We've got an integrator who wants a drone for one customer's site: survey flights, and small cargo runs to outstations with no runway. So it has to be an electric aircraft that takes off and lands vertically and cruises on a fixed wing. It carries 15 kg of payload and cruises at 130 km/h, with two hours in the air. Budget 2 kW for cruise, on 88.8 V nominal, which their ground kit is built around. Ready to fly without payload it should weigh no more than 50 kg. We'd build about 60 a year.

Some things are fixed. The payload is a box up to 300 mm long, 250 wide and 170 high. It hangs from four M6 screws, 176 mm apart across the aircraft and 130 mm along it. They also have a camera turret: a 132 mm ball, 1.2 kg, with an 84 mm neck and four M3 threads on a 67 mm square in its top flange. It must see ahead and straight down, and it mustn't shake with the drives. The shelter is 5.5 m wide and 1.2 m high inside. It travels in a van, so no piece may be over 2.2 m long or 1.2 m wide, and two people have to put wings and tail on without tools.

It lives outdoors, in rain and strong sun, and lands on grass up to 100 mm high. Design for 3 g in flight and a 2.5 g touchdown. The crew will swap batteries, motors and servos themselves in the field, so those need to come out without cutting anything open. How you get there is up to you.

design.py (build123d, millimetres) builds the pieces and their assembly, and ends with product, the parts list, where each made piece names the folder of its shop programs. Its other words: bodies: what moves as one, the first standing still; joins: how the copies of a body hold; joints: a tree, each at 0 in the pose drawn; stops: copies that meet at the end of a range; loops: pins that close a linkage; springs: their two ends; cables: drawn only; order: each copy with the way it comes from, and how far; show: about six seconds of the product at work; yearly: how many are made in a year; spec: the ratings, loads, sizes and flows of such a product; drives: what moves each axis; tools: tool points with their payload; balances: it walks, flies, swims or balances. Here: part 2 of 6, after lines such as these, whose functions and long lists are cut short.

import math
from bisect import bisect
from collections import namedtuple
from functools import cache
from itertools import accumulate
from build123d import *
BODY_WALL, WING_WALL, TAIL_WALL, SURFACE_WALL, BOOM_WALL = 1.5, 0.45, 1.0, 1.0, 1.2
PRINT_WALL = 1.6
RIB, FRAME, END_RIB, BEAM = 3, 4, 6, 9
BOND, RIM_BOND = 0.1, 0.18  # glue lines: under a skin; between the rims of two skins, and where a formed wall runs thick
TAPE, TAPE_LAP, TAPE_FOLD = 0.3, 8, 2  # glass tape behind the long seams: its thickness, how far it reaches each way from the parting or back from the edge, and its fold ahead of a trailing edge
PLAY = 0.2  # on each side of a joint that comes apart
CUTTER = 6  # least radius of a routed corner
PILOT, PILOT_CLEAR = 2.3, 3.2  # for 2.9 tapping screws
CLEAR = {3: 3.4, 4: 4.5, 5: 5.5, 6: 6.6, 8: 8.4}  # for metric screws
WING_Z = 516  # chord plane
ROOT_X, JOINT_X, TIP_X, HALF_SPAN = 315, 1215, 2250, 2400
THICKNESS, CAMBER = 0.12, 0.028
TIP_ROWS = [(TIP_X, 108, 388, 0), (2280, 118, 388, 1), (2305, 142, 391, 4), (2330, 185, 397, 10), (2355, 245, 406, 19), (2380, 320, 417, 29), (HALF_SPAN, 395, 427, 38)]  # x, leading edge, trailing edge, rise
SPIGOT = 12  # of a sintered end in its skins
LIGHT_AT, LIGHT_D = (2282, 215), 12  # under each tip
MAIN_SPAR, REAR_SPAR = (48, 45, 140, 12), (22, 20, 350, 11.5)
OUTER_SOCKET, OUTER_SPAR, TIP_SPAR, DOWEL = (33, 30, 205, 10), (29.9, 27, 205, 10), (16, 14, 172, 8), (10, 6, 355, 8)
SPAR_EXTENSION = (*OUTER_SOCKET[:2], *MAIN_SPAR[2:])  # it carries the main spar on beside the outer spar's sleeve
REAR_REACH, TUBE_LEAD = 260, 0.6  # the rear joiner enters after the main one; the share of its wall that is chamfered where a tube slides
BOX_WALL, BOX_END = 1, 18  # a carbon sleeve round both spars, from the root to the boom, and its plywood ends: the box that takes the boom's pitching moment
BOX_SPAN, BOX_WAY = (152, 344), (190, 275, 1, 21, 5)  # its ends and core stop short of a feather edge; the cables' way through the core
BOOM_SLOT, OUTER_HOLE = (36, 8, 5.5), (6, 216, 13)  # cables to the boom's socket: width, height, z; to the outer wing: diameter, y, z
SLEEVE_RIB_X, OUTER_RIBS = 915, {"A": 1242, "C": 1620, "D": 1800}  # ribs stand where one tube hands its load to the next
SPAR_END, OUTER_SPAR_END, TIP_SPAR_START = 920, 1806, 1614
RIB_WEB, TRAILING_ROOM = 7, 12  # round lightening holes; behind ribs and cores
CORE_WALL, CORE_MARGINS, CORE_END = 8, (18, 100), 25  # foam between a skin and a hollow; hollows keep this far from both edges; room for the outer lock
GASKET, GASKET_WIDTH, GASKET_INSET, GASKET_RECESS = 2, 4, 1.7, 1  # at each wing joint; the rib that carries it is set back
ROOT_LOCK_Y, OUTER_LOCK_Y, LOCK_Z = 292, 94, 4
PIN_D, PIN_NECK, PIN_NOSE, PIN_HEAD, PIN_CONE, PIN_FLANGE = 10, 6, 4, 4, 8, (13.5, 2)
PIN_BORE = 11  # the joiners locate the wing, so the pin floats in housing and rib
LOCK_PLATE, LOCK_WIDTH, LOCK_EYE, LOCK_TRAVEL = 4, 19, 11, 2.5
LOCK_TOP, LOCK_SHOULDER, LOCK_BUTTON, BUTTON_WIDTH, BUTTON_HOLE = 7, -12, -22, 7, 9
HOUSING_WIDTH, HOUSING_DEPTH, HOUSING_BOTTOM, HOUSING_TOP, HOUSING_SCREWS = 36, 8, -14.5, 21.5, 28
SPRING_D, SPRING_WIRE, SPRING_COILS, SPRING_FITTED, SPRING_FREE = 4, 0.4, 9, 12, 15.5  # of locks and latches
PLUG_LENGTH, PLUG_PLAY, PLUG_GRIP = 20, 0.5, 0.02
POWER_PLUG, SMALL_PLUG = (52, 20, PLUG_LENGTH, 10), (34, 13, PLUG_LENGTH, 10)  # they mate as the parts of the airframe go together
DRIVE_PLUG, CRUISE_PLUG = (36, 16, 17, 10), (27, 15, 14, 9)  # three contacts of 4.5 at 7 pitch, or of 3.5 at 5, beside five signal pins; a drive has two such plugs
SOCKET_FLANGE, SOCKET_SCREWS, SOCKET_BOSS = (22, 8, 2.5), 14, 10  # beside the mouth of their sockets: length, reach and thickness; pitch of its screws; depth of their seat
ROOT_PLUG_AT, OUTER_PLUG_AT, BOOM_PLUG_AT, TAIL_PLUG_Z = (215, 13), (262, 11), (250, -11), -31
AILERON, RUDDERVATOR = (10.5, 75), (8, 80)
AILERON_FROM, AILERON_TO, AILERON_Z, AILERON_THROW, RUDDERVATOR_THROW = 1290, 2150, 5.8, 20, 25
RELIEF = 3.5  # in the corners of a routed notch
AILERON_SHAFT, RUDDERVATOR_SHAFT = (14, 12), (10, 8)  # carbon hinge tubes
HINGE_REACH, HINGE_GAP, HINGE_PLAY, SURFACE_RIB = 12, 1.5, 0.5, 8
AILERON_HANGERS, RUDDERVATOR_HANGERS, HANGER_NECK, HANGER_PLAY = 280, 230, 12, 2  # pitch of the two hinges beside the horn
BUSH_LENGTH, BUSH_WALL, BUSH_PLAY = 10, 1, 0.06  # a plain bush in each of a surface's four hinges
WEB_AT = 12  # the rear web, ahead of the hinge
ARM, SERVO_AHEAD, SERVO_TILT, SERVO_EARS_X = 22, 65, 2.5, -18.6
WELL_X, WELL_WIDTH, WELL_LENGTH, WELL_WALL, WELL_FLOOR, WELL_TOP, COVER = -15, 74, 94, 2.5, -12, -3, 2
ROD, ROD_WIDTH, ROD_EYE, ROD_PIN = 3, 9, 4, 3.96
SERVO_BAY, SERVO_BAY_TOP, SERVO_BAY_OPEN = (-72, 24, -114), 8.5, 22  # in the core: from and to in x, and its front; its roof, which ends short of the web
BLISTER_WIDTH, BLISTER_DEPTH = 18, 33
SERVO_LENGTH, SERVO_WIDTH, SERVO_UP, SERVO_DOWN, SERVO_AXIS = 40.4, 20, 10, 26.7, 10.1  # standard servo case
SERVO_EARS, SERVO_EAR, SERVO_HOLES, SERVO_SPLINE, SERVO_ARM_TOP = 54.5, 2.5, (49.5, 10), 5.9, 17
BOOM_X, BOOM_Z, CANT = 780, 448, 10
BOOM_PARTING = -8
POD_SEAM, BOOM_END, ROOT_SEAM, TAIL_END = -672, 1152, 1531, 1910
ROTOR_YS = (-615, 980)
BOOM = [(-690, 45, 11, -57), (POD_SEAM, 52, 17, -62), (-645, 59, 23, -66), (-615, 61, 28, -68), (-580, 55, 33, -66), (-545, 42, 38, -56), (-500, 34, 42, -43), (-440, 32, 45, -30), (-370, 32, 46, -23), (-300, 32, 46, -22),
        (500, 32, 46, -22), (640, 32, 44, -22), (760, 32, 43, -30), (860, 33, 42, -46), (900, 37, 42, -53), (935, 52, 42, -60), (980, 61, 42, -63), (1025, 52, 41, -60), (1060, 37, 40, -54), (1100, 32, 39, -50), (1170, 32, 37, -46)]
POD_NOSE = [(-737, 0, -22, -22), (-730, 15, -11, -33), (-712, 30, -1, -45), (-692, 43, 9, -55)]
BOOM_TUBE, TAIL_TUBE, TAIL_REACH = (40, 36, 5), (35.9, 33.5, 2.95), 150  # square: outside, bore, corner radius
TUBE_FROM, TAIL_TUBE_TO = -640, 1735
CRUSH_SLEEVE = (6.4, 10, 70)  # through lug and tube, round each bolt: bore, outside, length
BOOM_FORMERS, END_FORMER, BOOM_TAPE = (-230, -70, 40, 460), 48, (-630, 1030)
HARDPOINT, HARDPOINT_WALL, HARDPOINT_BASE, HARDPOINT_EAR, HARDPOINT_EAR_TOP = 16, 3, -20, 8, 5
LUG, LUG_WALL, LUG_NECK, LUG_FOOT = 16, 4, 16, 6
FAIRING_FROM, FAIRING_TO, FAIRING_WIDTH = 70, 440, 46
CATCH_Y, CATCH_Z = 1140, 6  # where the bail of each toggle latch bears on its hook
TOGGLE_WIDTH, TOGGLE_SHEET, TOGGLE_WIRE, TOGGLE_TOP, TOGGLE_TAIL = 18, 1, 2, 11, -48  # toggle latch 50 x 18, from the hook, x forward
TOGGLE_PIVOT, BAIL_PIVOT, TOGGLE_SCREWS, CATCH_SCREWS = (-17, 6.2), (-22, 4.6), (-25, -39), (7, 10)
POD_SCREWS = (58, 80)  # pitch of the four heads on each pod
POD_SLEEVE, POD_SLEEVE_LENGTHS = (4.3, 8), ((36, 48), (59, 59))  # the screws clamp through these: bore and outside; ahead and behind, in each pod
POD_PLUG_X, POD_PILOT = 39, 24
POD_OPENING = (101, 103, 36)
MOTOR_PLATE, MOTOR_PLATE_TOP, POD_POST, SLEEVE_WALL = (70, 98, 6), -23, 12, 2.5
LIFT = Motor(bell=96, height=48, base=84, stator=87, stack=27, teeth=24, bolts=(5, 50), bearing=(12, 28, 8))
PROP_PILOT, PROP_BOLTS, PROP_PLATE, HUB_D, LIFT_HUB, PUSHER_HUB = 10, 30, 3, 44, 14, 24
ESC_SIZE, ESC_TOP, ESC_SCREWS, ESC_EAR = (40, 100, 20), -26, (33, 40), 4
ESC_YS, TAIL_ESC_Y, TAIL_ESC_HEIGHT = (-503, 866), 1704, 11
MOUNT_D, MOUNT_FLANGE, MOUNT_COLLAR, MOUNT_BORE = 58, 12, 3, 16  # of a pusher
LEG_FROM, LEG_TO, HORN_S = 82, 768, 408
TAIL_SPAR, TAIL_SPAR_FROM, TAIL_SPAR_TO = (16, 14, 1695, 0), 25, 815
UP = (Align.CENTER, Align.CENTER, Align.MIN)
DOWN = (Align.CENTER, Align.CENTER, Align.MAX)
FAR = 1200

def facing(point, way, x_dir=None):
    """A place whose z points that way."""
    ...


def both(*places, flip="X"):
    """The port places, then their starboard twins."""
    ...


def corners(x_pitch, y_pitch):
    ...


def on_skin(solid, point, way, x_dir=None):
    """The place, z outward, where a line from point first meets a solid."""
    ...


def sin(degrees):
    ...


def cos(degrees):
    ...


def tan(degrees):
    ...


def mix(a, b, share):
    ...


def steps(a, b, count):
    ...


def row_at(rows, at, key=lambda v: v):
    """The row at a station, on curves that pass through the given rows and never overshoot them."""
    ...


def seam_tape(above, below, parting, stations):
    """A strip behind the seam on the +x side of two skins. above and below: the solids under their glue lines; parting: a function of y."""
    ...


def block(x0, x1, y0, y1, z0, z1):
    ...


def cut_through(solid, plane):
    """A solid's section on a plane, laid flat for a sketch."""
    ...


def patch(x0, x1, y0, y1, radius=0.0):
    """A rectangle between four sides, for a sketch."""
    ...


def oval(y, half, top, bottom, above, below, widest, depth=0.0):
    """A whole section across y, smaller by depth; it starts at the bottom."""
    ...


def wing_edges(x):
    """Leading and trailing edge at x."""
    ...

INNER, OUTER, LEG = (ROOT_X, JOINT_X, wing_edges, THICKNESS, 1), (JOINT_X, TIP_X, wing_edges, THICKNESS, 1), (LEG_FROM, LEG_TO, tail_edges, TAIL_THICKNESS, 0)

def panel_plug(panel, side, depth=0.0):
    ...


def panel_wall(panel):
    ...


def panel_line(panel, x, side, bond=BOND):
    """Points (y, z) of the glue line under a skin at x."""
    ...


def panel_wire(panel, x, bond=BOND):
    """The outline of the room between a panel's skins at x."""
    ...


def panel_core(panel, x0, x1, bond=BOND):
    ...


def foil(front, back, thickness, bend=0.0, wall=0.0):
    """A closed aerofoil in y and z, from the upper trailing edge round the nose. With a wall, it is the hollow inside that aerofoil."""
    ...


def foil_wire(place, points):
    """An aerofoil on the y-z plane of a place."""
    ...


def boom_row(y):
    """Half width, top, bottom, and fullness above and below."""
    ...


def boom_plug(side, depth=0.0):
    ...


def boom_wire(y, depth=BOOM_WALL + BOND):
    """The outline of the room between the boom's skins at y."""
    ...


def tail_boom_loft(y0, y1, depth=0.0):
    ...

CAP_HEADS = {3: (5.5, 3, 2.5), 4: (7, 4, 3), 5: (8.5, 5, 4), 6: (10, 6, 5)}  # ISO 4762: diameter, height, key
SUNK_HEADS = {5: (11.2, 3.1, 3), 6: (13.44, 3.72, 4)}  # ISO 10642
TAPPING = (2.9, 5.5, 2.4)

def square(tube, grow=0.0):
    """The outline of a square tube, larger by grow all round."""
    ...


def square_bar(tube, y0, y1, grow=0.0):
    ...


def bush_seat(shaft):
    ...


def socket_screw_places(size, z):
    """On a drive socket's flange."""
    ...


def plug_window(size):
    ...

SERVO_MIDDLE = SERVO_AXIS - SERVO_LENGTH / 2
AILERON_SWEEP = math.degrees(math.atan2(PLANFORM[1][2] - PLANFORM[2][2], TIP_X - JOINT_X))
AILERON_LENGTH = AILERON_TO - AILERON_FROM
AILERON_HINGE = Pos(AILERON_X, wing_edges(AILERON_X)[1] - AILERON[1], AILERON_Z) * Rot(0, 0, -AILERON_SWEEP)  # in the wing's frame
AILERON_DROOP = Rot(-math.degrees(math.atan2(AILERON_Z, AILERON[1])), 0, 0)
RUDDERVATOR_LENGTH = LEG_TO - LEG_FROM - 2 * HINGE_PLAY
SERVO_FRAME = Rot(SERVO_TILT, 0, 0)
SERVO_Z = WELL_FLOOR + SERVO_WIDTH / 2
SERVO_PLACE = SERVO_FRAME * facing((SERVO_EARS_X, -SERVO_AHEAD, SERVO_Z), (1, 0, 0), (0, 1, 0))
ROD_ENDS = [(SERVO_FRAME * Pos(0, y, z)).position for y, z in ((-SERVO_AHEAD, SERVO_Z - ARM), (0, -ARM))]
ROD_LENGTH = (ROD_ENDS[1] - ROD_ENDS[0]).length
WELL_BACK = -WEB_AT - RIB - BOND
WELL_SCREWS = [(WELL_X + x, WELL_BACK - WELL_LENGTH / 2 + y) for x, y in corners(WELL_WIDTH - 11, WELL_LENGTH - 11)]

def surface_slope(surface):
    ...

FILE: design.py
def surface_half(surface, depth=0.0, foot=0.0):
    """The upper half of a control surface's section, smaller by depth."""
    radius, chord, slope = surface[0] - depth, surface[1] - depth, surface_slope(surface)
    shoulder = (radius * sin(slope), radius * cos(slope))
    with BuildSketch() as half:
        with BuildLine():
            RadiusArc((-radius, 0), shoulder, radius)
            Polyline(shoulder, (chord, shoulder[1] - (chord - shoulder[0]) * tan(slope)), (chord, -foot), (-radius, -foot), *[(-radius, 0)] * (foot > 0))
        make_face()
    return half.sketch


def surface_skin(surface, length, hangers):
    with BuildPart() as skin:
        with BuildSketch(Plane.YZ):
            add(surface_half(surface))
            add(surface_half(surface, SURFACE_WALL), mode=Mode.SUBTRACT)
            add(patch(-FAR, FAR, -1, RIM_BOND / 2), mode=Mode.SUBTRACT)
        extrude(amount=length / 2, both=True)
        with BuildSketch():
            with GridLocations(hangers, 1, 2, 1):
                add(patch(-BUSH_LENGTH / 2 - HANGER_PLAY, BUSH_LENGTH / 2 + HANGER_PLAY, -2 * surface[0], surface[0] + HANGER_PLAY, RELIEF))
        extrude(amount=2 * surface[0], mode=Mode.SUBTRACT)
    return skin.part


def hanger(surface, shaft):
    """It is bonded on the rear web, and reaches through a notch in the surface's nose to the hinge tube."""
    with BuildPart() as part:
        with BuildSketch(Plane.YZ):
            Circle(surface[0])
            add(patch(BOND - WEB_AT, 0, -HANGER_NECK / 2, HANGER_NECK / 2))
            Circle(bush_seat(shaft) / 2, mode=Mode.SUBTRACT)
        extrude(amount=BUSH_LENGTH / 2, both=True)
    return part.part


def make_aileron_hanger():
    return hanger(AILERON, AILERON_SHAFT)


def make_ruddervator_hanger():
    return hanger(RUDDERVATOR, RUDDERVATOR_SHAFT)


def surface_rib(surface, shaft):
    with BuildPart() as rib:
        with BuildSketch(Plane.YZ):
            add(surface_half(surface, SURFACE_WALL + BOND))
            mirror(about=Plane.XZ)
            Circle(shaft[0] / 2 + BOND, mode=Mode.SUBTRACT)
        extrude(amount=SURFACE_RIB / 2, both=True)
    return rib.part


def control_horn(surface, droop):
    """Its foot is bonded under the surface; the pushrod's pin goes into an insert."""
    under = droop * Rot(surface_slope(surface), 0, 0) * Pos(0, 0, -surface[0] - BOND)
    foot = [tuple((under * Pos(0, y, -1)).position)[1:] for y in (2, 32)]
    pin, face = tuple(ROD_ENDS[1])[1:], -(ROD + PLAY) / 2
    with BuildPart() as horn:
        with BuildSketch(Plane.YZ.offset(face)):
            with Locations(pin):
                Circle(5)
            Polygon(foot[0], (pin[0] - 4, pin[1] + 3), (pin[0] + 3, pin[1] - 4), foot[1], align=None)
            with Locations(pin):
                Circle(2, mode=Mode.SUBTRACT)
        extrude(amount=-6)
        extrude(under * patch(face - 18, face + 12, 1, 35, 4), -1.6)
    return horn.part


def make_aileron_skin():
    return surface_skin(AILERON, AILERON_LENGTH, AILERON_HANGERS)


def make_ruddervator_skin():
    return surface_skin(RUDDERVATOR, RUDDERVATOR_LENGTH, RUDDERVATOR_HANGERS)


def make_aileron_rib():
    return surface_rib(AILERON, AILERON_SHAFT)


def make_ruddervator_rib():
    return surface_rib(RUDDERVATOR, RUDDERVATOR_SHAFT)


def make_port_aileron_horn():
    return control_horn(AILERON, AILERON_DROOP)


def make_starboard_aileron_horn():
    return mirror(make_port_aileron_horn(), Plane.YZ)


def make_starboard_ruddervator_horn():
    return control_horn(RUDDERVATOR, Rot())


def make_port_ruddervator_horn():
    return mirror(make_starboard_ruddervator_horn(), Plane.YZ)


def make_pushrod():
    with BuildPart() as rod:
        with BuildSketch():
            SlotCenterToCenter(ROD_LENGTH, ROD_WIDTH)
            with GridLocations(ROD_LENGTH, 1, 2, 1):
                Circle(ROD_EYE / 2, mode=Mode.SUBTRACT)
        extrude(amount=ROD / 2, both=True)
    return rod.part


def well_outline(grow=0.0, back=WELL_BACK):
    return patch(WELL_X - WELL_WIDTH / 2 - grow, WELL_X + WELL_WIDTH / 2 + grow, WELL_BACK - WELL_LENGTH - grow, back + grow, CUTTER + grow)


def make_servo_well():
    """A rim that is bonded into the lower skin and takes the cover's screws; it is symmetric about x = 0."""
    with BuildPart() as well:
        with BuildSketch(Plane.XY.offset(WELL_TOP)):
            add(well_outline())
            add(well_outline(-WELL_WALL), mode=Mode.SUBTRACT)
            with Locations(*WELL_SCREWS):
                Circle(4.5)
        extrude(amount=-20)
        split(bisect_by=Plane(SERVO_FRAME).offset(WELL_FLOOR))
        with Locations(*(SERVO_FRAME * Pos(x, y, 0) for x, y in WELL_SCREWS)):
            Hole(PILOT / 2)
    with BuildPart() as centred:
        with Locations((-WELL_X, 0, 0)):
            add(well.part)
    return centred.part


def make_right_servo_cover():
    """It carries the servo on two posts, and fairs arm and pushrod."""
    case_front, case_back = -SERVO_AHEAD + SERVO_AXIS - SERVO_LENGTH, -SERVO_AHEAD + SERVO_AXIS
    blister = lambda wall: Polygon((WELL_BACK - WELL_LENGTH + 4 + 7 * wall, WELL_FLOOR), (-SERVO_AHEAD - 15, wall - BLISTER_DEPTH), (WELL_BACK - 8 + 9 * wall, wall - BLISTER_DEPTH), (WELL_BACK - 3 + 9 * wall, WELL_FLOOR), align=None, mode=Mode.PRIVATE)
    with BuildPart() as cover:
        extrude(Pos(0, 0, WELL_FLOOR) * well_outline(), -COVER)
        with BuildSketch(Plane.YZ.offset(-1)):
            add(blister(0))
        extrude(amount=BLISTER_WIDTH / 2 + 1, both=True)
        fillet([edge for edge in cover.edges() if edge.center().Z < 1 - BLISTER_DEPTH and edge.length < 2 * BLISTER_WIDTH][:1], 20)
        with BuildSketch(Plane.YZ.offset(-1)):
            add(blister(PRINT_WALL + 0.6))
        extrude(amount=BLISTER_WIDTH / 2 + 1 - PRINT_WALL, both=True, mode=Mode.SUBTRACT)
        add(block(-BLISTER_WIDTH, BLISTER_WIDTH, WELL_BACK - 3, WELL_BACK, WELL_FLOOR - COVER, WELL_FLOOR) & block(WELL_X, WELL_X + WELL_WIDTH / 2 - CUTTER, -FAR, 0, -FAR, 0))
        for y0, y1 in ((case_front - 9, case_front - 0.3), (case_back + 0.3, case_back + 9)):
            add(block(SERVO_EARS_X - 10, SERVO_EARS_X, y0, y1, WELL_FLOOR, WELL_FLOOR + SERVO_WIDTH))
        with Locations(*(SERVO_FRAME.inverse() * SERVO_PLACE * Pos(SERVO_MIDDLE + x, y, 0) for x, y in corners(*SERVO_HOLES))):
            Hole(PILOT / 2, 10)
        with Locations(*((x, y, WELL_FLOOR) for x, y in WELL_SCREWS)):
            Hole(PILOT_CLEAR / 2, COVER)
        with Locations(facing((0, -SERVO_AHEAD, SERVO_Z - ARM), (1, 0, 0))):
            Cylinder(CAP_HEADS[4][0] / 2 + 0.3, BLISTER_WIDTH, align=UP, mode=Mode.SUBTRACT)  # for the pushrod's pin
    return cover.part


def make_left_servo_cover():
    return mirror(make_right_servo_cover(), Plane.YZ)


# ---------------------------------------------------------------- wing locks, from the pin's axis on the joint: x toward the panel that comes off

LOCK_FACE = -PLAY - END_RIB
LOCK_CHANNEL = LOCK_PLATE + 0.2
LOCK_X = LOCK_FACE - LOCK_CHANNEL / 2
SPRING_SEAT = LOCK_TOP + SPRING_FITTED


def lock_channel():
    with BuildSketch() as channel:
        add(patch(-LOCK_WIDTH / 2 - 0.15, LOCK_WIDTH / 2 + 0.15, LOCK_SHOULDER, LOCK_TOP + LOCK_TRAVEL, 2))
        add(patch(-BUTTON_WIDTH / 2 - 0.2, BUTTON_WIDTH / 2 + 0.2, HOUSING_BOTTOM - 6, 0, 2))
        add(patch(-SPRING_D / 2 - 0.25, SPRING_D / 2 + 0.25, 0, SPRING_SEAT - 1))
        add(patch(-SPRING_D - 0.5, SPRING_D + 0.5, SPRING_SEAT - 4.5, SPRING_SEAT, 2))  # gives the spring a flat seat
    return channel.sketch


def make_lock_housing():
    with BuildPart() as housing:
        with BuildSketch(Plane.YZ.offset(LOCK_FACE)):
            add(patch(-HOUSING_WIDTH / 2, HOUSING_WIDTH / 2, HOUSING_BOTTOM, HOUSING_TOP, 4))
            Circle(PIN_BORE / 2, mode=Mode.SUBTRACT)
            with GridLocations(HOUSING_SCREWS, 1, 2, 1):
                Circle(1.5, mode=Mode.SUBTRACT)  # M3
        extrude(amount=-HOUSING_DEPTH)
        with BuildSketch(Plane.YZ.offset(LOCK_FACE)):
            add(lock_channel())
        extrude(amount=-LOCK_CHANNEL, mode=Mode.SUBTRACT)
    return housing.part


def make_lock_plate():
    """The spring holds the top of its eye in the pin's groove; its stem is the release button."""
    with BuildPart() as plate:
        with BuildSketch(Plane.YZ.offset(LOCK_X)):
            add(patch(-LOCK_WIDTH / 2, LOCK_WIDTH / 2, LOCK_SHOULDER, LOCK_TOP, 2.5))
            add(patch(-BUTTON_WIDTH / 2, BUTTON_WIDTH / 2, LOCK_BUTTON, 0, 2))
            with Locations((0, (PIN_NECK - LOCK_EYE) / 2 + 0.05)):
                Circle(LOCK_EYE / 2, mode=Mode.SUBTRACT)
        extrude(amount=LOCK_PLATE / 2, both=True)
    return plate.part


PIN_GROOVE, PIN_SEAT = (LOCK_FACE + 0.3, LOCK_FACE - LOCK_CHANNEL - 0.1), PLAY + GASKET_RECESS + END_RIB
PIN_PROFILE = [(PIN_NOSE / 2, PIN_GROOVE[1] - PIN_HEAD - PIN_CONE), (PIN_D / 2, PIN_GROOVE[1] - PIN_HEAD), (PIN_D / 2, PIN_GROOVE[1]), (PIN_NECK / 2, PIN_GROOVE[1]), (PIN_NECK / 2, PIN_GROOVE[0]),
               (PIN_D / 2, PIN_GROOVE[0]), (PIN_D / 2, PIN_SEAT), (PIN_FLANGE[0] / 2, PIN_SEAT), (PIN_FLANGE[0] / 2, PIN_SEAT + PIN_FLANGE[1])]


def make_lock_pin():
    """Along z, which is the lock's x. It is bonded through its rib from inside, and its flange takes the pull."""
    with BuildPart() as pin:
        with BuildSketch(Plane.XZ):
            Polygon((0, PIN_PROFILE[0][1]), *PIN_PROFILE, (0, PIN_PROFILE[-1][1]), align=None)
        revolve(axis=Axis.Z)
    return pin.part


# ---------------------------------------------------------------- wing, from the chord plane

def panel_skin(panel, side, openings=(), holes=()):
    with BuildPart() as skin:
        add(panel_plug(panel, side))
        add(panel_plug(panel, side, panel_wall(panel)), mode=Mode.SUBTRACT)
        for opening in openings:
            extrude(opening, FAR, both=True, mode=Mode.SUBTRACT)
        add(block(panel[0] + PLAY, panel[1] - PLAY, -FAR, 2 * FAR, side * RIM_BOND / 2, side * FAR), mode=Mode.INTERSECT)
        for x, y, d in holes:
            with Locations((x, y)):
                Hole(d / 2)
    return skin.part.fix()


def hardpoint_ears(spar):
    return spar[0] / 2 + HARDPOINT_EAR


def boom_openings():
    """In the inner panel's underside, for the hardpoints and the boom's plug."""
    window = lambda y, width, length: patch(BOOM_X - width / 2, BOOM_X + width / 2, y - length / 2, y + length / 2, CUTTER)
    return [*(window(spar[2], HARDPOINT + 6, 2 * hardpoint_ears(spar) + 22) for spar in (MAIN_SPAR, REAR_SPAR)), window(BOOM_PLUG_AT[0], POWER_PLUG[1] + 5, POWER_PLUG[0] + 5)]


def aileron_notch(side):
    with BuildSketch() as notch:
        add(patch(-AILERON_LENGTH / 2 - HINGE_PLAY, AILERON_LENGTH / 2 + HINGE_PLAY, -AILERON[0] - HINGE_GAP, 2 * AILERON[1]))
        if side < 0:
            add(well_outline(BOND, 20))
    with BuildSketch() as relieved:
        add(notch.sketch)
        with GridLocations(AILERON_LENGTH + 2 * HINGE_PLAY - 2 * RELIEF * 0.7, 1, 2, 1):
            with Locations((0, -AILERON[0] - HINGE_GAP + RELIEF * 0.7)):
                Circle(RELIEF)  # the cutter's relief in each corner
    return AILERON_HINGE * relieved.sketch


OUTER_BUTTON = (JOINT_X + LOCK_X, OUTER_LOCK_Y, BUTTON_HOLE)


def make_port_inner_upper_skin():
    return panel_skin(INNER, 1)


def make_port_inner_lower_skin():
    return panel_skin(INNER, -1, boom_openings(), [OUTER_BUTTON])


def make_port_outer_upper_skin():
    return panel_skin(OUTER, 1, [aileron_notch(1)])


def make_port_outer_lower_skin():
    return panel_skin(OUTER, -1, [aileron_notch(-1)])


def make_starboard_inner_upper_skin():
    return mirror(make_port_inner_upper_skin(), Plane.YZ)


def make_starboard_inner_lower_skin():
    return mirror(make_port_inner_lower_skin(), Plane.YZ)


def make_starboard_outer_upper_skin():
    return mirror(make_port_outer_upper_skin(), Plane.YZ)


def make_starboard_outer_lower_skin():
    return mirror(make_port_outer_lower_skin(), Plane.YZ)


def belt(a, ra, b, rb):
    """The outline round two circles."""
    run = (b - a).normalized()
    lean = math.degrees(math.acos((ra - rb) / (b - a).length))
    up, down = run.rotate(Axis.Z, lean), run.rotate(Axis.Z, -lean)
    with BuildSketch() as slot:
        with BuildLine():
            ThreePointArc(a + up * ra, a - run * ra, a + down * ra)
            Line(a + down * ra, b + down * rb)
            ThreePointArc(b + down * rb, b + run * rb, b + up * rb)
            Line(b + up * rb, a + up * ra)
        make_face()
    return slot.sketch


def lightening(panel, x, y0, y1, web=RIB_WEB):
    """A slot between y0 and y1 that follows the aerofoil at a web's distance."""
    upper, lower = (panel_line(panel, x, side) for side in (1, -1))
    ends = []
    for y, way in ((y0, 1), (y1, -1)):
        centre = y
        for _ in range(4):
            top, bottom = row_at(upper, centre)[0], row_at(lower, centre)[0]
            radius = max((top - bottom) / 2 - web, 3)
            centre = y + way * radius
        ends += [Vector(centre, (top + bottom) / 2), radius]
    return belt(*ends)


def panel_section(panel, x, bond=BOND):
    return Plane.YZ.offset(x).to_local_coords(Face(panel_wire(panel, x, bond)))


def tape_room(panel, x):
    """What is cut off a rib's nose for the tape."""
    return patch(-FAR, panel[2](x)[0] + TAPE_LAP + 1, -FAR, FAR)


TAPED = {INNER: (ROOT_X + PIN_SEAT + 1, JOINT_X - END_RIB - 1), OUTER: (JOINT_X + PIN_SEAT + 1, TIP_X - SPIGOT - 1), LEG: (LEG_FROM + SPIGOT + 1, LEG_TO - SPIGOT - 1)}  # from, to


@cache
def edge_tape(panel, edge):
    """Inside a panel's leading (0) or trailing (1) edge. It is laid in the lower skin, and stands up as a lip that locates the upper one."""
    (x0, x1), bond, inward = TAPED[panel], RIM_BOND if panel == LEG else BOND, (TAPE_LAP, -TAPE_LAP - 3)[edge]
    strip = lambda outer, inner: Face(Wire.make_polygon([(x, panel[2](x)[edge] + run) for x, run in ((x0, outer), (x1, outer), (x1, inner), (x0, inner))]))
    with BuildPart() as tape:
        extrude(strip(-TAPE_FOLD if edge else -inward, inward), 50, both=True)
        add(panel_core(panel, x0 - 1, x1 + 1, bond), mode=Mode.INTERSECT)
        with BuildPart(mode=Mode.SUBTRACT):
            add(panel_core(panel, x0 - 2, x1 + 2, bond + TAPE))
            if edge:
                extrude(strip(-TAPE_FOLD - TAPE, 0), 50, both=True, mode=Mode.SUBTRACT)
    return tape.part


def make_edge_tape(panel, edge, mirrored=False):
    return mirror(edge_tape(panel, edge), Plane.YZ) if mirrored else edge_tape(panel, edge)


BOOM_BAY = POWER_PLUG[1] + 2 * BOND  # the boom's socket is bonded between ribs C and D, with the hardpoints
INNER_RIBS = {"C": (BOOM_X - (BOOM_BAY + END_RIB) / 2, END_RIB), "D": (BOOM_X + (BOOM_BAY + RIB) / 2, RIB), "E": (SLEEVE_RIB_X, END_RIB)}  # x and thickness
BOX_FROM, BOX_TO, SOCKET_FROM = ROOT_X + PIN_SEAT + BOND, BOOM_X - BOOM_BAY / 2 - END_RIB - BOND, SLEEVE_RIB_X - 5
BOX_FILL = BOX_TO - BOX_FROM - 2 * (BOX_END + BOND)


def box_outline(grow=0.0):
    """Round both spars, larger by grow."""
    return belt(Vector(MAIN_SPAR[2:]), MAIN_SPAR[0] / 2 + grow, Vector(REAR_SPAR[2:]), REAR_SPAR[0] / 2 + grow)


def make_box_sleeve():
    """Braid that is drawn wet over spars, core and ends, and cured under vacuum. The rated load at a motor shears it by 28 N/mm."""
    with BuildPart() as sleeve:
        with BuildSketch(Plane.YZ):
            add(box_outline(BOND + BOX_WALL))
            add(box_outline(BOND), mode=Mode.SUBTRACT)
        extrude(amount=(BOX_TO - BOX_FROM) / 2, both=True)
    return sleeve.part


def box_filler(thickness, slots, holes=(), plugs=()):
    """It fills the box between the spars."""
    return rib(box_outline(), thickness, BOX_SPAN[1], [MAIN_SPAR, REAR_SPAR], [patch(0, BOX_SPAN[0], -FAR, FAR), *slots], holes, plugs)


def boom_slot():
    width, height, z = BOOM_SLOT
    return patch(BOOM_PLUG_AT[0] - width / 2, BOOM_PLUG_AT[0] + width / 2, z - height / 2, z + height / 2, 3)


def make_root_box_end():
    half = PIN_FLANGE[0] / 2 + 0.5
    return box_filler(BOX_END, [patch(ROOT_LOCK_Y - half, ROOT_LOCK_Y + half, -FAR, LOCK_Z + half, 6)], plugs=[(POWER_PLUG, ROOT_PLUG_AT)])


def make_boom_box_end():
    return box_filler(BOX_END, [boom_slot()], [OUTER_HOLE])


def make_box_core():
    return box_filler(BOX_FILL, [patch(*BOX_WAY)])


def rib(outline, thickness, back, tubes=(), slots=(), holes=(), plugs=()):
    """A flat rib across x, about its middle plane; back: where it ends."""
    with BuildPart() as part:
        with BuildSketch(Plane.YZ):
            add(outline)
            add(patch(back, back + FAR, -FAR, FAR), mode=Mode.SUBTRACT)
            for d, y, z in [*((d + 2 * BOND, y, z) for d, _, y, z in tubes), *holes]:
                with Locations((y, z)):
                    Circle(d / 2, mode=Mode.SUBTRACT)
            for slot in slots:
                add(slot, mode=Mode.SUBTRACT)
            for size, at in plugs:
                with Locations(at):
                    add(plug_window(size), mode=Mode.SUBTRACT)
        extrude(amount=thickness / 2, both=True)
    return part.part


def lock_holes(y):
    return [(PIN_BORE, y, LOCK_Z), *((CLEAR[3], y + side * HOUSING_SCREWS / 2, LOCK_Z) for side in (1, -1))]


def pin_holes(y):
    """For the pin, and the heads of the lock's screws."""
    return [(PIN_D + BOND, y, LOCK_Z), *((7, y + side * HOUSING_SCREWS / 2, LOCK_Z) for side in (1, -1))]


def root_slots():
    return [lightening(INNER, ROOT_X, 22, 106, 9), lightening(INNER, ROOT_X, 372, 475, 8)]


def make_root_rib():
    x = ROOT_X + PIN_SEAT
    return rib(panel_section(INNER, x), END_RIB, wing_edges(x)[1] - TRAILING_ROOM, [MAIN_SPAR, REAR_SPAR], root_slots(), pin_holes(ROOT_LOCK_Y), [(POWER_PLUG, ROOT_PLUG_AT)])


def make_gasket(panel):
    """Closed-cell foam round a joint, which keeps rain from ribs, lock and plug. It is stuck on the panel's first rib, and the rib opposite squeezes it by three tenths."""
    x = panel[0]
    front, back = wing_edges(x)
    room = Plane.YZ.to_local_coords(Face(foil_wire(Pos(), foil(front, back, THICKNESS, 1, GASKET_INSET + GASKET_WIDTH))))
    return rib(panel_section(panel, x, GASKET_INSET - WING_WALL), GASKET, back - 2 * TRAILING_ROOM, slots=[room])


def make_inner_rib(letter):
    """C closes the box, so it is solid between the spars; E carries the outer spar's sleeve."""
    middle, thickness = INNER_RIBS[letter]
    x, (y, z) = middle + thickness / 2, BOOM_PLUG_AT
    front, back = wing_edges(x)
    slots = [lightening(INNER, x, front + 20, 107), lightening(INNER, x, 370, back - 68, 6), tape_room(INNER, x)]
    if letter == "E":
        return rib(panel_section(INNER, x), thickness, back - TRAILING_ROOM, [MAIN_SPAR, REAR_SPAR, OUTER_SOCKET], [*slots, lightening(INNER, x, 231, 330)])
    slots += [patch(y - POWER_PLUG[0] / 2 - 2, y + POWER_PLUG[0] / 2 + 2, -FAR, z + PLAY, 2), boom_slot() if letter == "C" else lightening(INNER, x, 285, 330)]  # the first clears the boom's plug
    return rib(panel_section(INNER, x), thickness, back - TRAILING_ROOM, [MAIN_SPAR, REAR_SPAR], slots, [OUTER_HOLE])


def make_inner_end_rib():
    x = JOINT_X - PLAY
    holes = [*lock_holes(OUTER_LOCK_Y), (DOWEL[0] + 0.2, *DOWEL[2:])]
    return rib(panel_section(INNER, x), END_RIB, wing_edges(x)[1] - TRAILING_ROOM, [SPAR_EXTENSION, OUTER_SOCKET], [lightening(INNER, x, 288, 341, 8)], holes, [(SMALL_PLUG, OUTER_PLUG_AT)])


def make_outer_root_rib():
    x = JOINT_X + PIN_SEAT
    return rib(panel_section(OUTER, x), END_RIB, wing_edges(x)[1] - TRAILING_ROOM, [OUTER_SPAR, DOWEL], [lightening(OUTER, x, 120, 176, 10), lightening(OUTER, x, 288, 341, 8)], pin_holes(OUTER_LOCK_Y), [(SMALL_PLUG, OUTER_PLUG_AT)])


def make_outer_rib(letter):
    x = OUTER_RIBS[letter] + RIB / 2
    front, back = wing_edges(x)
    tubes = [OUTER_SPAR] * (x < OUTER_SPAR_END) + [TIP_SPAR] * (x > TIP_SPAR_START) + [DOWEL] * (x < AILERON_FROM)
    back -= AILERON[1] + (WEB_AT + RIB + BOND) / cos(AILERON_SWEEP) if x > AILERON_FROM else TRAILING_ROOM
    slots = [lightening(OUTER, x, front + 18, 156 if x > TIP_SPAR_START else 182, 6), lightening(OUTER, x, 227 if x < OUTER_SPAR_END else 188, min(back - 8, 340), 6)]
    return rib(panel_section(OUTER, x), RIB, back, tubes, [*slots, tape_room(OUTER, x)])


Core = namedtuple("Core", "panel start end tubes hollows")  # hollows: from and to in y
CORES = {"inner core A": Core(INNER, BOX_FROM, BOX_TO, (), ((0, 107), (370, FAR))),
         "inner core B": Core(INNER, BOOM_X + BOOM_BAY / 2 + RIB + BOND, SOCKET_FROM - BOND, (MAIN_SPAR, REAR_SPAR), ((0, 107), (172, 262), (270, 331))),
         "inner core C": Core(INNER, SPAR_END + BOND, JOINT_X - CORE_END, (SPAR_EXTENSION, OUTER_SOCKET), ((0, 115), (231, 315), (323, FAR))),
         "outer core A": Core(OUTER, OUTER_RIBS["A"] + RIB / 2 + BOND, TIP_SPAR_START - BOND, (OUTER_SPAR,), ((0, 110), (118, 182), (227, 280), (288, FAR))),
         "outer core B": Core(OUTER, OUTER_RIBS["C"] + RIB / 2 + BOND, OUTER_RIBS["D"] - RIB / 2 - BOND, (OUTER_SPAR, TIP_SPAR), ((0, 156), (227, 280))),
         "outer core C": Core(OUTER, OUTER_SPAR_END + BOND, TIP_X - SPIGOT - BOND, (TIP_SPAR,), ((0, 156), (188, 260))),
         "tail core": Core(LEG, LEG_FROM + SPIGOT + BOND, LEG_TO - SPIGOT - BOND, (TAIL_SPAR,), ((0, 1679), (1711, 1785)))}

def core_blank(name):
    """Rigid foam, cut with a hot wire between two templates and threaded on the tubes. The skins are bonded on it all over, which keeps them flat at 3 g and in the sun; cables run in its hollows."""
    panel, x0, x1, tubes, hollows = CORES[name]
    edges, (nose, tail) = panel[2], CORE_MARGINS
    hollow = lambda x, y0, y1: Plane.YZ.offset(x) * lightening(panel, x, max(y0, edges(x)[0] + nose), min(y1, edges(x)[1] - tail), CORE_WALL)
    with BuildPart() as foam:
        with BuildSketch():
            Polygon(*((x, edges(x)[0] + TAPE_LAP + 1) for x in (x0, x1)), *((x, edges(x)[1] - TRAILING_ROOM) for x in (x1, x0)), align=None)
        extrude(amount=FAR, both=True)
        add(panel_core(panel, x0 - 1, x1 + 1), mode=Mode.INTERSECT)
        with BuildSketch(Plane.YZ.offset(x0)):
            for d, _, y, z in tubes:
                with Locations((y, z)):
                    Circle(d / 2 + BOND)
            if not tubes:
                add(box_outline(BOX_WALL + 2 * BOND))
        extrude(amount=x1 - x0, mode=Mode.SUBTRACT)
        for span in hollows:
            loft([hollow(x, *span) for x in (x0 - 1, x1 + 1)], ruled=True, mode=Mode.SUBTRACT)
    return foam.part


def servo_bay():
    """The room in a core for a servo and its leads, from the hinge."""
    left, right, front = SERVO_BAY
    with BuildPart() as bay:
        extrude(SERVO_FRAME * Pos(0, 0, SERVO_BAY_TOP) * patch(left, right, front, 0, CUTTER), -50)
        add(block(left, right, WELL_BACK - SERVO_BAY_OPEN, 0, -50, 50))
    return bay.part


@cache
def make_port_wing_core(name):
    """Those of the outer panel end on the aileron's web, and clear its hinge blocks."""
    with BuildPart() as foam:
        add(core_blank(name))
        if CORES[name].panel == OUTER:
            start, end = AILERON_LENGTH / 2, AILERON_LENGTH / 2 + HINGE_PLAY + HINGE_REACH
            with Locations(AILERON_HINGE):
                add(servo_bay(), mode=Mode.SUBTRACT)
                add(block(-end, end, WELL_BACK, FAR, -FAR, FAR), mode=Mode.SUBTRACT)
                for way in (1, -1):
                    add(block(way * start, way * end, WELL_BACK - HINGE_REACH, 0, -FAR, FAR), mode=Mode.SUBTRACT)
    return foam.part


def make_starboard_wing_core(name):
    return mirror(make_port_wing_core(name), Plane.YZ)


def rear_web(core, hinge, x0, x1):
    """A strip along a hinge that closes the panel ahead of it; about its middle plane."""
    outline = cut_through(hinge.inverse() * core, Plane.XZ.offset(WEB_AT))
    with BuildPart() as web:
        with BuildSketch(Plane.XZ):
            add(outline)
            add(patch(x0, x1, -FAR, FAR), mode=Mode.INTERSECT)
        extrude(amount=RIB / 2, both=True)
    return web.part


def make_aileron_web():
    half = AILERON_LENGTH / 2 + HINGE_PLAY - BOND
    return rear_web(panel_core(OUTER, JOINT_X, TIP_X), AILERON_HINGE, -half, half)


def hinge_block(end):
    """It fills the trailing edge at the aileron's inner (-1) or outer (1) end, and carries the hinge tube."""
    start = AILERON_LENGTH / 2 + HINGE_PLAY
    with BuildPart() as part:
        add(AILERON_HINGE.inverse() * panel_core(OUTER, JOINT_X, TIP_X))
        add(block(end * start, end * (start + HINGE_REACH - 2), -WEB_AT - RIB - 12, AILERON[1] - 8, -FAR, FAR), mode=Mode.INTERSECT)
        with Locations(Rot(0, 90, 0)):
            Cylinder(bush_seat(AILERON_SHAFT) / 2, 2 * FAR, mode=Mode.SUBTRACT)
    return part.part


def make_port_inner_hinge_block():
    return hinge_block(-1)


def make_port_outer_hinge_block():
    return hinge_block(1)


def make_starboard_inner_hinge_block():
    return mirror(hinge_block(-1), Plane.YZ)


def make_starboard_outer_hinge_block():
    return mirror(hinge_block(1), Plane.YZ)


def tip_loft(rows, wall=0.0):
    return Solid.make_loft([foil_wire(Pos(x, 0, rise), foil(front, back, THICKNESS, 1, wall)) for x, front, back, rise in rows])


def light_place():
    return facing((*LIGHT_AT, on_skin(tip_loft(TIP_ROWS), (*LIGHT_AT, -FAR), (0, 0, 1)).position.Z + 2), (0, 0, -1))


def make_port_wing_tip():
    d, _, y, z = TIP_SPAR
    with BuildPart() as tip:
        add(tip_loft(TIP_ROWS))
        with Locations(light_place()):
            Cylinder(LIGHT_D / 2 + 3, FAR, align=UP, mode=Mode.SUBTRACT)
        add(panel_core(OUTER, TIP_X - SPIGOT, TIP_X) & block(0, 2 * FAR, 0, wing_edges(TIP_X)[1] - 12, -FAR, FAR))
        with BuildPart(mode=Mode.SUBTRACT):
            add(tip_loft([(TIP_X + 2, *TIP_ROWS[0][1:]), *TIP_ROWS[1:5]], PRINT_WALL + 0.6))
            with Locations(light_place()):
                Cylinder(LIGHT_D / 2 + 5, 4, align=DOWN, mode=Mode.SUBTRACT)
                Cylinder(LIGHT_D / 2 + 5, 10, align=UP, mode=Mode.SUBTRACT)
        with BuildSketch(Plane.YZ.offset(TIP_X - SPIGOT)):
            with Locations((y, z)):
                Circle(d / 2 + BOND)
            add(lightening(OUTER, TIP_X, y + d, 310, 4))
        extrude(amount=SPIGOT + 6, mode=Mode.SUBTRACT)
        with Locations(light_place()):
            Hole(LIGHT_D / 2 + BOND, 6)
    return tip.part


def make_starboard_wing_tip():
    return mirror(make_port_wing_tip(), Plane.YZ)


def make_tip_light():
    with BuildPart() as light:
        Cylinder(LIGHT_D / 2, 8, align=DOWN)
        Cone(LIGHT_D / 2 + 2.5, LIGHT_D / 2 - 2, 5, align=UP)
    return light.part


def make_spar_stop():
    """A disc that is bonded in the rear spar and keeps the joiner in its place."""
    return board(Plane.XY, END_RIB, disc(REAR_SPAR[1] - BOND))


def make_spar_ring():
    """Two hold the extension in the main spar; the inner one stops the joiner."""
    return board(Plane.XY, BEAM, disc(MAIN_SPAR[1] - BOND), holes=[(SPAR_EXTENSION[0] + 2 * BOND, 0, 0)])


def hardpoint(spar):
    """A ring that is bonded on a spar, with an M6 hole from below in each ear; about the spar's y."""
    d, _, _, z = spar
    ears = hardpoint_ears(spar)
    with BuildPart() as part:
        with BuildSketch(Plane.YZ) as outline:
            add(patch(-ears - 8, ears + 8, HARDPOINT_BASE, HARDPOINT_EAR_TOP, 3))
            with Locations((0, z)):
                Circle(d / 2 + HARDPOINT_WALL)
            fillet([v for v in outline.vertices() if abs(v.Y - HARDPOINT_EAR_TOP) < 1e-6 and abs(v.X) < ears], 5)
            with Locations((0, z)):
                Circle(d / 2 + BOND / 2, mode=Mode.SUBTRACT)
        extrude(amount=HARDPOINT / 2, both=True)
        with Locations(*(facing((0, side * ears, HARDPOINT_BASE), (0, 0, -1)) for side in (1, -1))):
            Hole(3, HARDPOINT_EAR_TOP - HARDPOINT_BASE + 4)
    return part.part


def make_front_hardpoint():
    return hardpoint(MAIN_SPAR)


def make_rear_hardpoint():
    return hardpoint(REAR_SPAR)


# ---------------------------------------------------------------- booms, from the tube's axis

BOOM_FRAME = Pos(BOOM_X, 0, BOOM_Z) * Rot(0, CANT, 0)  # the port boom, rolled so that its rotors lean outward
LUG_YS = [spar[2] + side * hardpoint_ears(spar) for spar in (MAIN_SPAR, REAR_SPAR) for side in (-1, 1)]
LUG_TOP = WING_Z + HARDPOINT_BASE - BOOM_Z
TUBE_TO = BOOM_END - PLAY
MOTOR_Z = MOTOR_PLATE_TOP - MOTOR_PLATE[2]
ALONG_Y = Rot(-90, 0, 0)


def boom_side(side):
    return block(-FAR, FAR, -FAR, 2 * FAR, BOOM_PARTING, side * FAR)


def boom_core(y0, y1):
    return Solid.make_loft([boom_wire(y) for y in steps(y0, y1, 3)])


def centred(y, width, length, radius=CUTTER):
    return patch(-width / 2, width / 2, y - length / 2, y + length / 2, radius)


def pod_screw_seats(pod):
    """Each head lies on its sleeve, flush in the pod's back."""
    return [Vector(x, ROTOR_YS[pod] + y, MOTOR_PLATE_TOP + POD_SLEEVE_LENGTHS[pod][y > 0]) for x, y in corners(*POD_SCREWS)]


def pod_plug_place(side):
    """Beside a lift motor, facing down, with the flange toward the tube: the controller's supply (1) and the motor's phases (-1). About the rotor's y."""
    return facing((side * POD_PLUG_X, 0, MOTOR_PLATE_TOP + BOND + DRIVE_PLUG[2] + PLAY), (0, 0, -1), (0, -side, 0))


@cache
def catch_place():
    """On the boom's outer side: z outward, x forward."""
    plane = Plane(on_skin(boom_plug(1), (FAR, CATCH_Y, CATCH_Z), (-1, 0, 0)))
    return facing(plane.origin, (plane.z_dir.X, 0, plane.z_dir.Z), (0, -1, 0)) * Pos(0, 0, 0.15)


def catch_screw_places(z=0.0):
    return both(*(catch_place() * Pos(CATCH_SCREWS[0], way * CATCH_SCREWS[1] / 2, z) for way in (1, -1)))


def latch_screw_places(z=0.0):
    return both(*(catch_place() * Pos(x, 0, z) for x in TOGGLE_SCREWS))


def boom_openings_above():
    return [*(centred(y, 38, LUG + 6) for y in LUG_YS), centred(BOOM_PLUG_AT[0], 38, POWER_PLUG[0] + 6)]


def boom_openings_below():
    return [*(centred(y, *POD_OPENING) for y in ROTOR_YS), *(centred(y, ESC_SIZE[0] + 2, ESC_SIZE[1] + 2, 7) for y in ESC_YS), *(centred(y, 26, 16) for y in LUG_YS)]


def boom_holes():
    return [*((Pos(seat), CAP_HEADS[4][0] + 1) for pod in (0, 1) for seat in pod_screw_seats(pod)), *((place, PILOT_CLEAR) for place in catch_screw_places())]


def boom_skin(side, openings):
    with BuildPart() as skin:
        add(boom_plug(side))
        add(boom_plug(side, BOOM_WALL), mode=Mode.SUBTRACT)
        add(block(-FAR, FAR, POD_SEAM, TUBE_TO, BOOM_PARTING + side * RIM_BOND / 2, side * FAR), mode=Mode.INTERSECT)
        extrude(Sketch(openings), FAR, both=True, mode=Mode.SUBTRACT)
        for place, d in boom_holes() * (side > 0):
            with Locations(place):
                Hole(d / 2, 20)
    return skin.part.fix()


def make_boom_upper_skin():
    return boom_skin(1, boom_openings_above())


def make_boom_lower_skin():
    return boom_skin(-1, boom_openings_below())


@cache
def boom_tape():
    return seam_tape(*(boom_plug(side, BOOM_WALL + RIM_BOND) for side in (1, -1)), lambda y: BOOM_PARTING, steps(*BOOM_TAPE, 125))


def make_boom_tape(mirrored=False):
    return mirror(boom_tape(), Plane.YZ) if mirrored else boom_tape()


def make_pod_nose():
    tip = POD_NOSE[0][0]
    rows, end = [*POD_NOSE, *BOOM[1:3]], POD_SEAM - BOND
    section = lambda y, depth: oval(y, *row_at(rows, y, lambda v: (v - tip) ** 0.5), mix(2, boom_row(end)[3], (y - tip) / (end - tip)), mix(2, boom_row(end)[4], (y - tip) / (end - tip)), mix(POD_NOSE[0][2], BOOM_PARTING, (y - tip) / (end - tip)), depth)
    with BuildPart() as nose:
        add(Solid.make_loft([section(tip + run, 0) for run in (0.5, 3, 8, 17, 30, 47, end - tip)]))
        extrude(Face(boom_wire(end)), 6, dir=(0, 1, 0))
        add(Solid.make_loft([section(tip + run, PRINT_WALL + 0.6) for run in (6, 12, 20, 32, 47, end - tip - 4)]), mode=Mode.SUBTRACT)
        extrude(Face(section(end - 5, 3.2)), 12, dir=(0, 1, 0), mode=Mode.SUBTRACT)
    return nose.part


def pod_frame(pod):
    """A sleeve on the tube, with four posts up to the skin and a seat for a socket on each side; the motor's plate lies under it on a pilot. About the rotor's y."""
    width, length, side_wall = POD_SCREWS[0] + POD_POST, POD_SCREWS[1] + POD_POST, BOOM_TUBE[0] / 2 + SLEEVE_WALL
    start, seat = max(TUBE_FROM - ROTOR_YS[pod] - BOND, -length), pod_plug_place(1).position.Z + PLAY + SOCKET_FLANGE[2]
    with BuildPart() as frame:
        with BuildSketch(Plane.XY.offset(MOTOR_PLATE_TOP)):
            with GridLocations(*POD_SCREWS, 2, 2):
                Circle(POD_POST / 2)
        extrude(amount=70)
        add(square_bar(BOOM_TUBE, max(start - SLEEVE_WALL, -length / 2), length / 2, SLEEVE_WALL))
        add(boom_side(1) - Pos(0, -ROTOR_YS[pod], 0) * boom_plug(1, BOOM_WALL + BOND), mode=Mode.SUBTRACT)
        extrude(Pos(0, 0, MOTOR_PLATE_TOP) * centred(0, width + 1, length + 1, POD_POST / 2 + 0.5), 4)
        with Locations((0, 0, MOTOR_PLATE_TOP)):
            with GridLocations(1, POD_SCREWS[1], 1, 2):
                Box(POD_SCREWS[0], 5, 26, align=UP)
            with GridLocations(2 * side_wall - SLEEVE_WALL, 1, 2, 1):
                Box(SLEEVE_WALL, POD_SCREWS[1], 26, align=UP)
            Cylinder(POD_PILOT / 2 - BOND, 3, align=DOWN)
        chamfer(frame.edges().group_by(Axis.Z)[0], 1)
        for side in (1, -1):
            add(block(side * side_wall, side * FAR, -DRIVE_PLUG[0] / 2 - 1, DRIVE_PLUG[0] / 2 + 1, MOTOR_PLATE_TOP, 0), mode=Mode.SUBTRACT)
            add(block(side * BOOM_TUBE[0] / 2, side * (POD_PLUG_X - DRIVE_PLUG[1] / 2 - BOND), -SOCKET_FLANGE[0] / 2, SOCKET_FLANGE[0] / 2, seat, seat + SOCKET_BOSS))
            with Locations(*(pod_plug_place(side) * place for place in socket_screw_places(DRIVE_PLUG, -PLAY - SOCKET_FLANGE[2]))):
                Hole(PILOT / 2, SOCKET_BOSS)
        add(square_bar(BOOM_TUBE, start, length, BOND), mode=Mode.SUBTRACT)
        with GridLocations(*POD_SCREWS, 2, 2):
            Hole(POD_SLEEVE[1] / 2 + BOND)
    return frame.part


def make_front_pod_frame():
    return pod_frame(0)


def make_rear_pod_frame():
    return pod_frame(1)


def make_motor_plate():
    """Its top is z = 0; M4 at the corners. One ear carries the motor's plug, which mates as the motor goes in; the other lies under the controller's plug, and keeps it home."""
    width, length, thickness = MOTOR_PLATE
    with BuildPart() as plate:
        with BuildSketch():
            RectangleRounded(width, length, 12)
            RectangleRounded(2 * POD_PLUG_X + DRIVE_PLUG[1], DRIVE_PLUG[0], 3)
            Circle(POD_PILOT / 2, mode=Mode.SUBTRACT)
            with GridLocations(1, 72, 1, 2):
                SlotOverall(36, 14, mode=Mode.SUBTRACT)
            with GridLocations(*POD_SCREWS, 2, 2):
                Circle(2, mode=Mode.SUBTRACT)
        extrude(amount=-thickness)
        with PolarLocations(LIFT.bolts[1] / 2, 4, 45):
            CounterSinkHole(CLEAR[5] / 2, SUNK_HEADS[5][0] / 2, counter_sink_angle=90)
    return plate.part


def make_propeller_plate():
    with BuildPart() as plate:
        with BuildSketch():
            Circle(HUB_D / 2)
            Circle(4, mode=Mode.SUBTRACT)
            with PolarLocations(PROP_BOLTS / 2, 4, 45):
                Circle(CLEAR[4] / 2, mode=Mode.SUBTRACT)
        extrude(amount=PROP_PLATE)
    return plate.part


def cradle(tube):
    """A sleeve on a tube, with a seat for a motor controller under it."""
    length = ESC_SCREWS[1] + 10
    with BuildPart() as part:
        extrude(Pos(0, 0, ESC_TOP) * centred(0, ESC_SIZE[0], length - 2, 2), 12)
        add(square_bar(tube, -length / 2, length / 2, 2))
        with Locations(*((x, y, ESC_TOP) for x, y in corners(*ESC_SCREWS))):
            Cylinder(PILOT / 2, 12, align=UP, mode=Mode.SUBTRACT)
        add(square_bar(tube, -length, length, BOND), mode=Mode.SUBTRACT)
    return part.part


def make_controller_cradle():
    return cradle(BOOM_TUBE)


def make_boom_former():
    with BuildPart() as former:
        with BuildSketch(Plane.XZ):
            add(Plane.XZ.to_local_coords(Face(boom_wire(0))))
            add(patch(-FAR, FAR, -FAR, BOOM_PARTING + TAPE_LAP + 1), mode=Mode.SUBTRACT)
            add(square(BOOM_TUBE, BOND), mode=Mode.SUBTRACT)
            add(patch(-21, 21, 24, 39, 7), mode=Mode.SUBTRACT)
        extrude(amount=RIB / 2, both=True)
    return former.part


def make_boom_lug():
    """A saddle that is bonded on the rolled tube and stands upright. It is the jig through which the tube is drilled for the crush sleeve."""
    with BuildSketch() as saddle:
        RectangleRounded(BOOM_TUBE[0] + 2 * LUG_WALL, BOOM_TUBE[0] + 2 * LUG_WALL, BOOM_TUBE[2])
        add(patch(-FAR, FAR, -FAR, -LUG_FOOT), mode=Mode.SUBTRACT)
    with BuildPart() as lug:
        with BuildSketch(Plane.XZ) as outline:
            add(saddle.sketch, rotation=-CANT)
            add(patch(-LUG_NECK / 2, LUG_NECK / 2, 0, LUG_TOP))
            fillet([v for v in outline.vertices() if 0 < v.Y < LUG_TOP - 1 and abs(abs(v.X) - LUG_NECK / 2) < 1e-6], 4.5)
            add(square(BOOM_TUBE, BOND), rotation=-CANT, mode=Mode.SUBTRACT)
        extrude(amount=LUG / 2, both=True)
        Hole((CRUSH_SLEEVE[1] + BOND) / 2)
    return lug.part


def make_port_boom_tube():
    with BuildPart() as tube:
        add(square_bar(BOOM_TUBE, TUBE_FROM, TUBE_TO))
        add(square_bar(BOOM_TUBE, TUBE_FROM, TUBE_TO, (BOOM_TUBE[1] - BOOM_TUBE[0]) / 2), mode=Mode.SUBTRACT)
        chamfer(tube.faces().sort_by(Axis.Y)[-1].inner_wires()[0].edges(), TUBE_LEAD * (BOOM_TUBE[0] - BOOM_TUBE[1]) / 2)
        with Locations(*(Pos(0, y, 0) * Rot(0, -CANT, 0) for y in LUG_YS)):
            Hole((CRUSH_SLEEVE[1] + BOND) / 2)
    return tube.part


def make_starboard_boom_tube():
    return mirror(make_port_boom_tube(), Plane.YZ)


def make_tail_tube():
    with BuildPart() as tube:
        add(square_bar(TAIL_TUBE, BOOM_END - TAIL_REACH, TAIL_TUBE_TO))
        add(square_bar(TAIL_TUBE, BOOM_END - TAIL_REACH, TAIL_TUBE_TO, (TAIL_TUBE[1] - TAIL_TUBE[0]) / 2), mode=Mode.SUBTRACT)
        chamfer(tube.faces().sort_by(Axis.Y)[0].outer_wire().edges(), TUBE_LEAD * (TAIL_TUBE[0] - TAIL_TUBE[1]) / 2)
    return tube.part


def make_boom_end():
    """It closes the boom, and carries the tail's socket and the catches of its latches."""
    with BuildPart() as end:
        add(boom_core(TUBE_TO - END_FORMER, TUBE_TO))
        with BuildPart(mode=Mode.SUBTRACT):
            add(block(-FAR, FAR, 0, TUBE_TO - 8, -FAR, FAR))
            for side in (1, -1):
                add(block(side * 21, side * FAR, 0, TUBE_TO, CATCH_Z - 9, CATCH_Z + 9), mode=Mode.SUBTRACT)
        with BuildSketch(Plane.XZ):
            add(square(BOOM_TUBE, BOND))
            with Locations((0, TAIL_PLUG_Z)):
                add(plug_window(SMALL_PLUG))
        extrude(amount=-2 * FAR, mode=Mode.SUBTRACT)
        with Locations(*catch_screw_places()):
            Hole(PILOT / 2, 11)
    return end.part


def make_port_boom_fairing():
    """It fills the gap between boom and wing, and carries the boom's plug. Upright, from the tube's axis."""
    wing, middle = Pos(-BOOM_X, 0, WING_Z - BOOM_Z), 7
    with BuildPart() as fairing:
        with BuildSketch(Plane.XY.offset(30)):
            with Locations((middle, (FAIRING_FROM + FAIRING_TO) / 2)):
                SlotOverall(FAIRING_TO - FAIRING_FROM, FAIRING_WIDTH, rotation=90)
            with Locations(Pos(0, BOOM_PLUG_AT[0]) * Rot(0, 0, 90)):
                add(plug_window(POWER_PLUG), mode=Mode.SUBTRACT)
            for y0, y1 in ((FAIRING_FROM + 4, BOOM_PLUG_AT[0] - 34), (BOOM_PLUG_AT[0] + 34, FAIRING_TO - 4)):
                add(patch(middle - FAIRING_WIDTH / 2 + 3, middle + FAIRING_WIDTH / 2 - 3, y0, y1, 19), mode=Mode.SUBTRACT)
        extrude(amount=WING_Z - BOOM_Z - 30)
        add(Rot(0, CANT, 0) * boom_plug(1, -BOND), mode=Mode.SUBTRACT)
        add(wing * panel_plug(INNER, -1, -0.6), mode=Mode.SUBTRACT)
    return fairing.part


def make_starboard_boom_fairing():
    return mirror(make_port_boom_fairing(), Plane.YZ)


def make_tail_catch():
    """The latch's hook on its plate."""
    crown = BAIL_PIVOT[1] + TOGGLE_WIRE / 2 + 0.3
    with BuildPart() as catch:
        extrude(patch(-TOGGLE_SHEET, CATCH_SCREWS[0] + 4, -TOGGLE_WIDTH / 2, TOGGLE_WIDTH / 2, 1.5), TOGGLE_SHEET)
        with BuildSketch(Plane.XZ):
            add(patch(-TOGGLE_SHEET, 0, 0, crown + TOGGLE_SHEET))
            add(patch(-TOGGLE_SHEET, TOGGLE_WIRE, crown, crown + TOGGLE_SHEET))
        extrude(amount=TOGGLE_WIDTH / 4, both=True)
        with Locations(*((CATCH_SCREWS[0], way * CATCH_SCREWS[1] / 2) for way in (1, -1))):
            Hole(PILOT_CLEAR / 2)
    return catch.part


def make_tail_latch():
    """Base, lever and bail of a toggle latch, shut past its dead centre; it draws the tail against the boom. Drawn as one"""
    half, side, bar = TOGGLE_WIDTH / 2 - TOGGLE_WIRE - 1, (TOGGLE_WIDTH - TOGGLE_WIRE) / 2, TOGGLE_WIRE / 2 - PLUG_GRIP
    (front, pivot), (back, z) = TOGGLE_PIVOT, BAIL_PIVOT
    with BuildPart() as latch:
        with BuildSketch(Plane.XZ):
            with Locations(TOGGLE_PIVOT):
                Circle(TOGGLE_TOP - pivot)
            Polygon((front, TOGGLE_TOP), (TOGGLE_TAIL, TOGGLE_TOP), (TOGGLE_TAIL, TOGGLE_TOP - 2), (back, 2), (front, 2), align=None)
        extrude(amount=half, both=True)
        add(block(TOGGLE_TAIL, 0, TOGGLE_SHEET - half, half - TOGGLE_SHEET, 0, TOGGLE_TOP - TOGGLE_SHEET), mode=Mode.SUBTRACT)
        extrude(patch(TOGGLE_SCREWS[1] - 5, front + 3, TOGGLE_SHEET - half, half - TOGGLE_SHEET, 2), TOGGLE_SHEET)
        add(block(front - 2, front + 2, -half + 0.5, half - 0.5, 0, pivot + 2))  # the base's ears and the rivet
        with BuildLine():
            path = FilletPolyline((back - 1, -side, z), (bar, -side, z), (bar, side, z), (back - 1, side, z), radius=2.5)
        with BuildSketch(Plane((back - 1, -side, z), z_dir=(1, 0, 0))):
            Circle(TOGGLE_WIRE / 2)
        sweep(path=path)
        with Locations(*(facing((back, way * (half - 0.5), z), (0, way, 0)) for way in (1, -1))):
            Cylinder(0.4 * TOGGLE_WIRE, side - half + 0.5, align=UP)
        with Locations(*((x, 0, TOGGLE_SHEET) for x in TOGGLE_SCREWS)):
            Hole(PILOT_CLEAR / 2)
            Cylinder(TAPPING[1] / 2 + 0.5, TOGGLE_TOP, align=UP, mode=Mode.SUBTRACT)
    return latch.part


def make_tail_boom():
    start, end = BOOM_END + PLAY, ROOT_SEAM - BOND
    with BuildPart() as boom:
        add(tail_boom_loft(start, end))
        with BuildPart(mode=Mode.SUBTRACT):
            add(tail_boom_loft(start + 8, end - 4, PRINT_WALL))
            with Locations(*both(catch_place() * Pos(sum(TOGGLE_SCREWS) / 2, 0, 0), flip="Y")):
                Box(30, 10, 18, mode=Mode.SUBTRACT)
        for place in both(catch_place(), flip="Y"):
            extrude(place * patch(TOGGLE_SCREWS[1] - 6, TOGGLE_PIVOT[0] + 4, -7, 7, 3), -2)
            extrude(place * patch(TOGGLE_TAIL - 4, 0, -TOGGLE_WIDTH / 2 - 1, TOGGLE_WIDTH / 2 + 1), 5, mode=Mode.SUBTRACT)
        for y0, y1 in ((start + 1, start + 30), (end - 20, end - 1)):
            add(square_bar(TAIL_TUBE, y0, y1, 2))
        add(square_bar(BOOM_TUBE, TUBE_TO, start + 1, 3))  # the land that the latches draw against the boom's end
        add(square_bar(TAIL_TUBE, 0, 2 * FAR, BOND), mode=Mode.SUBTRACT)
        with Locations(*latch_screw_places()):
            Hole(PILOT / 2, 10)
        with BuildSketch(Plane.XZ.offset(-start)):
            with Locations((0, TAIL_PLUG_Z)):
                add(plug_window(SMALL_PLUG))
        extrude(amount=-PLUG_LENGTH - 1, mode=Mode.SUBTRACT)
        extrude(Plane.XZ.offset(-end) * tail_cable_way(), 5, mode=Mode.SUBTRACT)
    return boom.part


def tail_cable_way():
    return patch(-13, 13, 20.4, 26, 2.7)


PUSHER_PLACE = Pos(0, TAIL_END + MOUNT_COLLAR, 0) * ALONG_Y  # the motor's base
MOUNT_SCREW_Z, MOUNT_BACK = -MOUNT_COLLAR - MOUNT_FLANGE / 2, -MOUNT_COLLAR - MOUNT_FLANGE
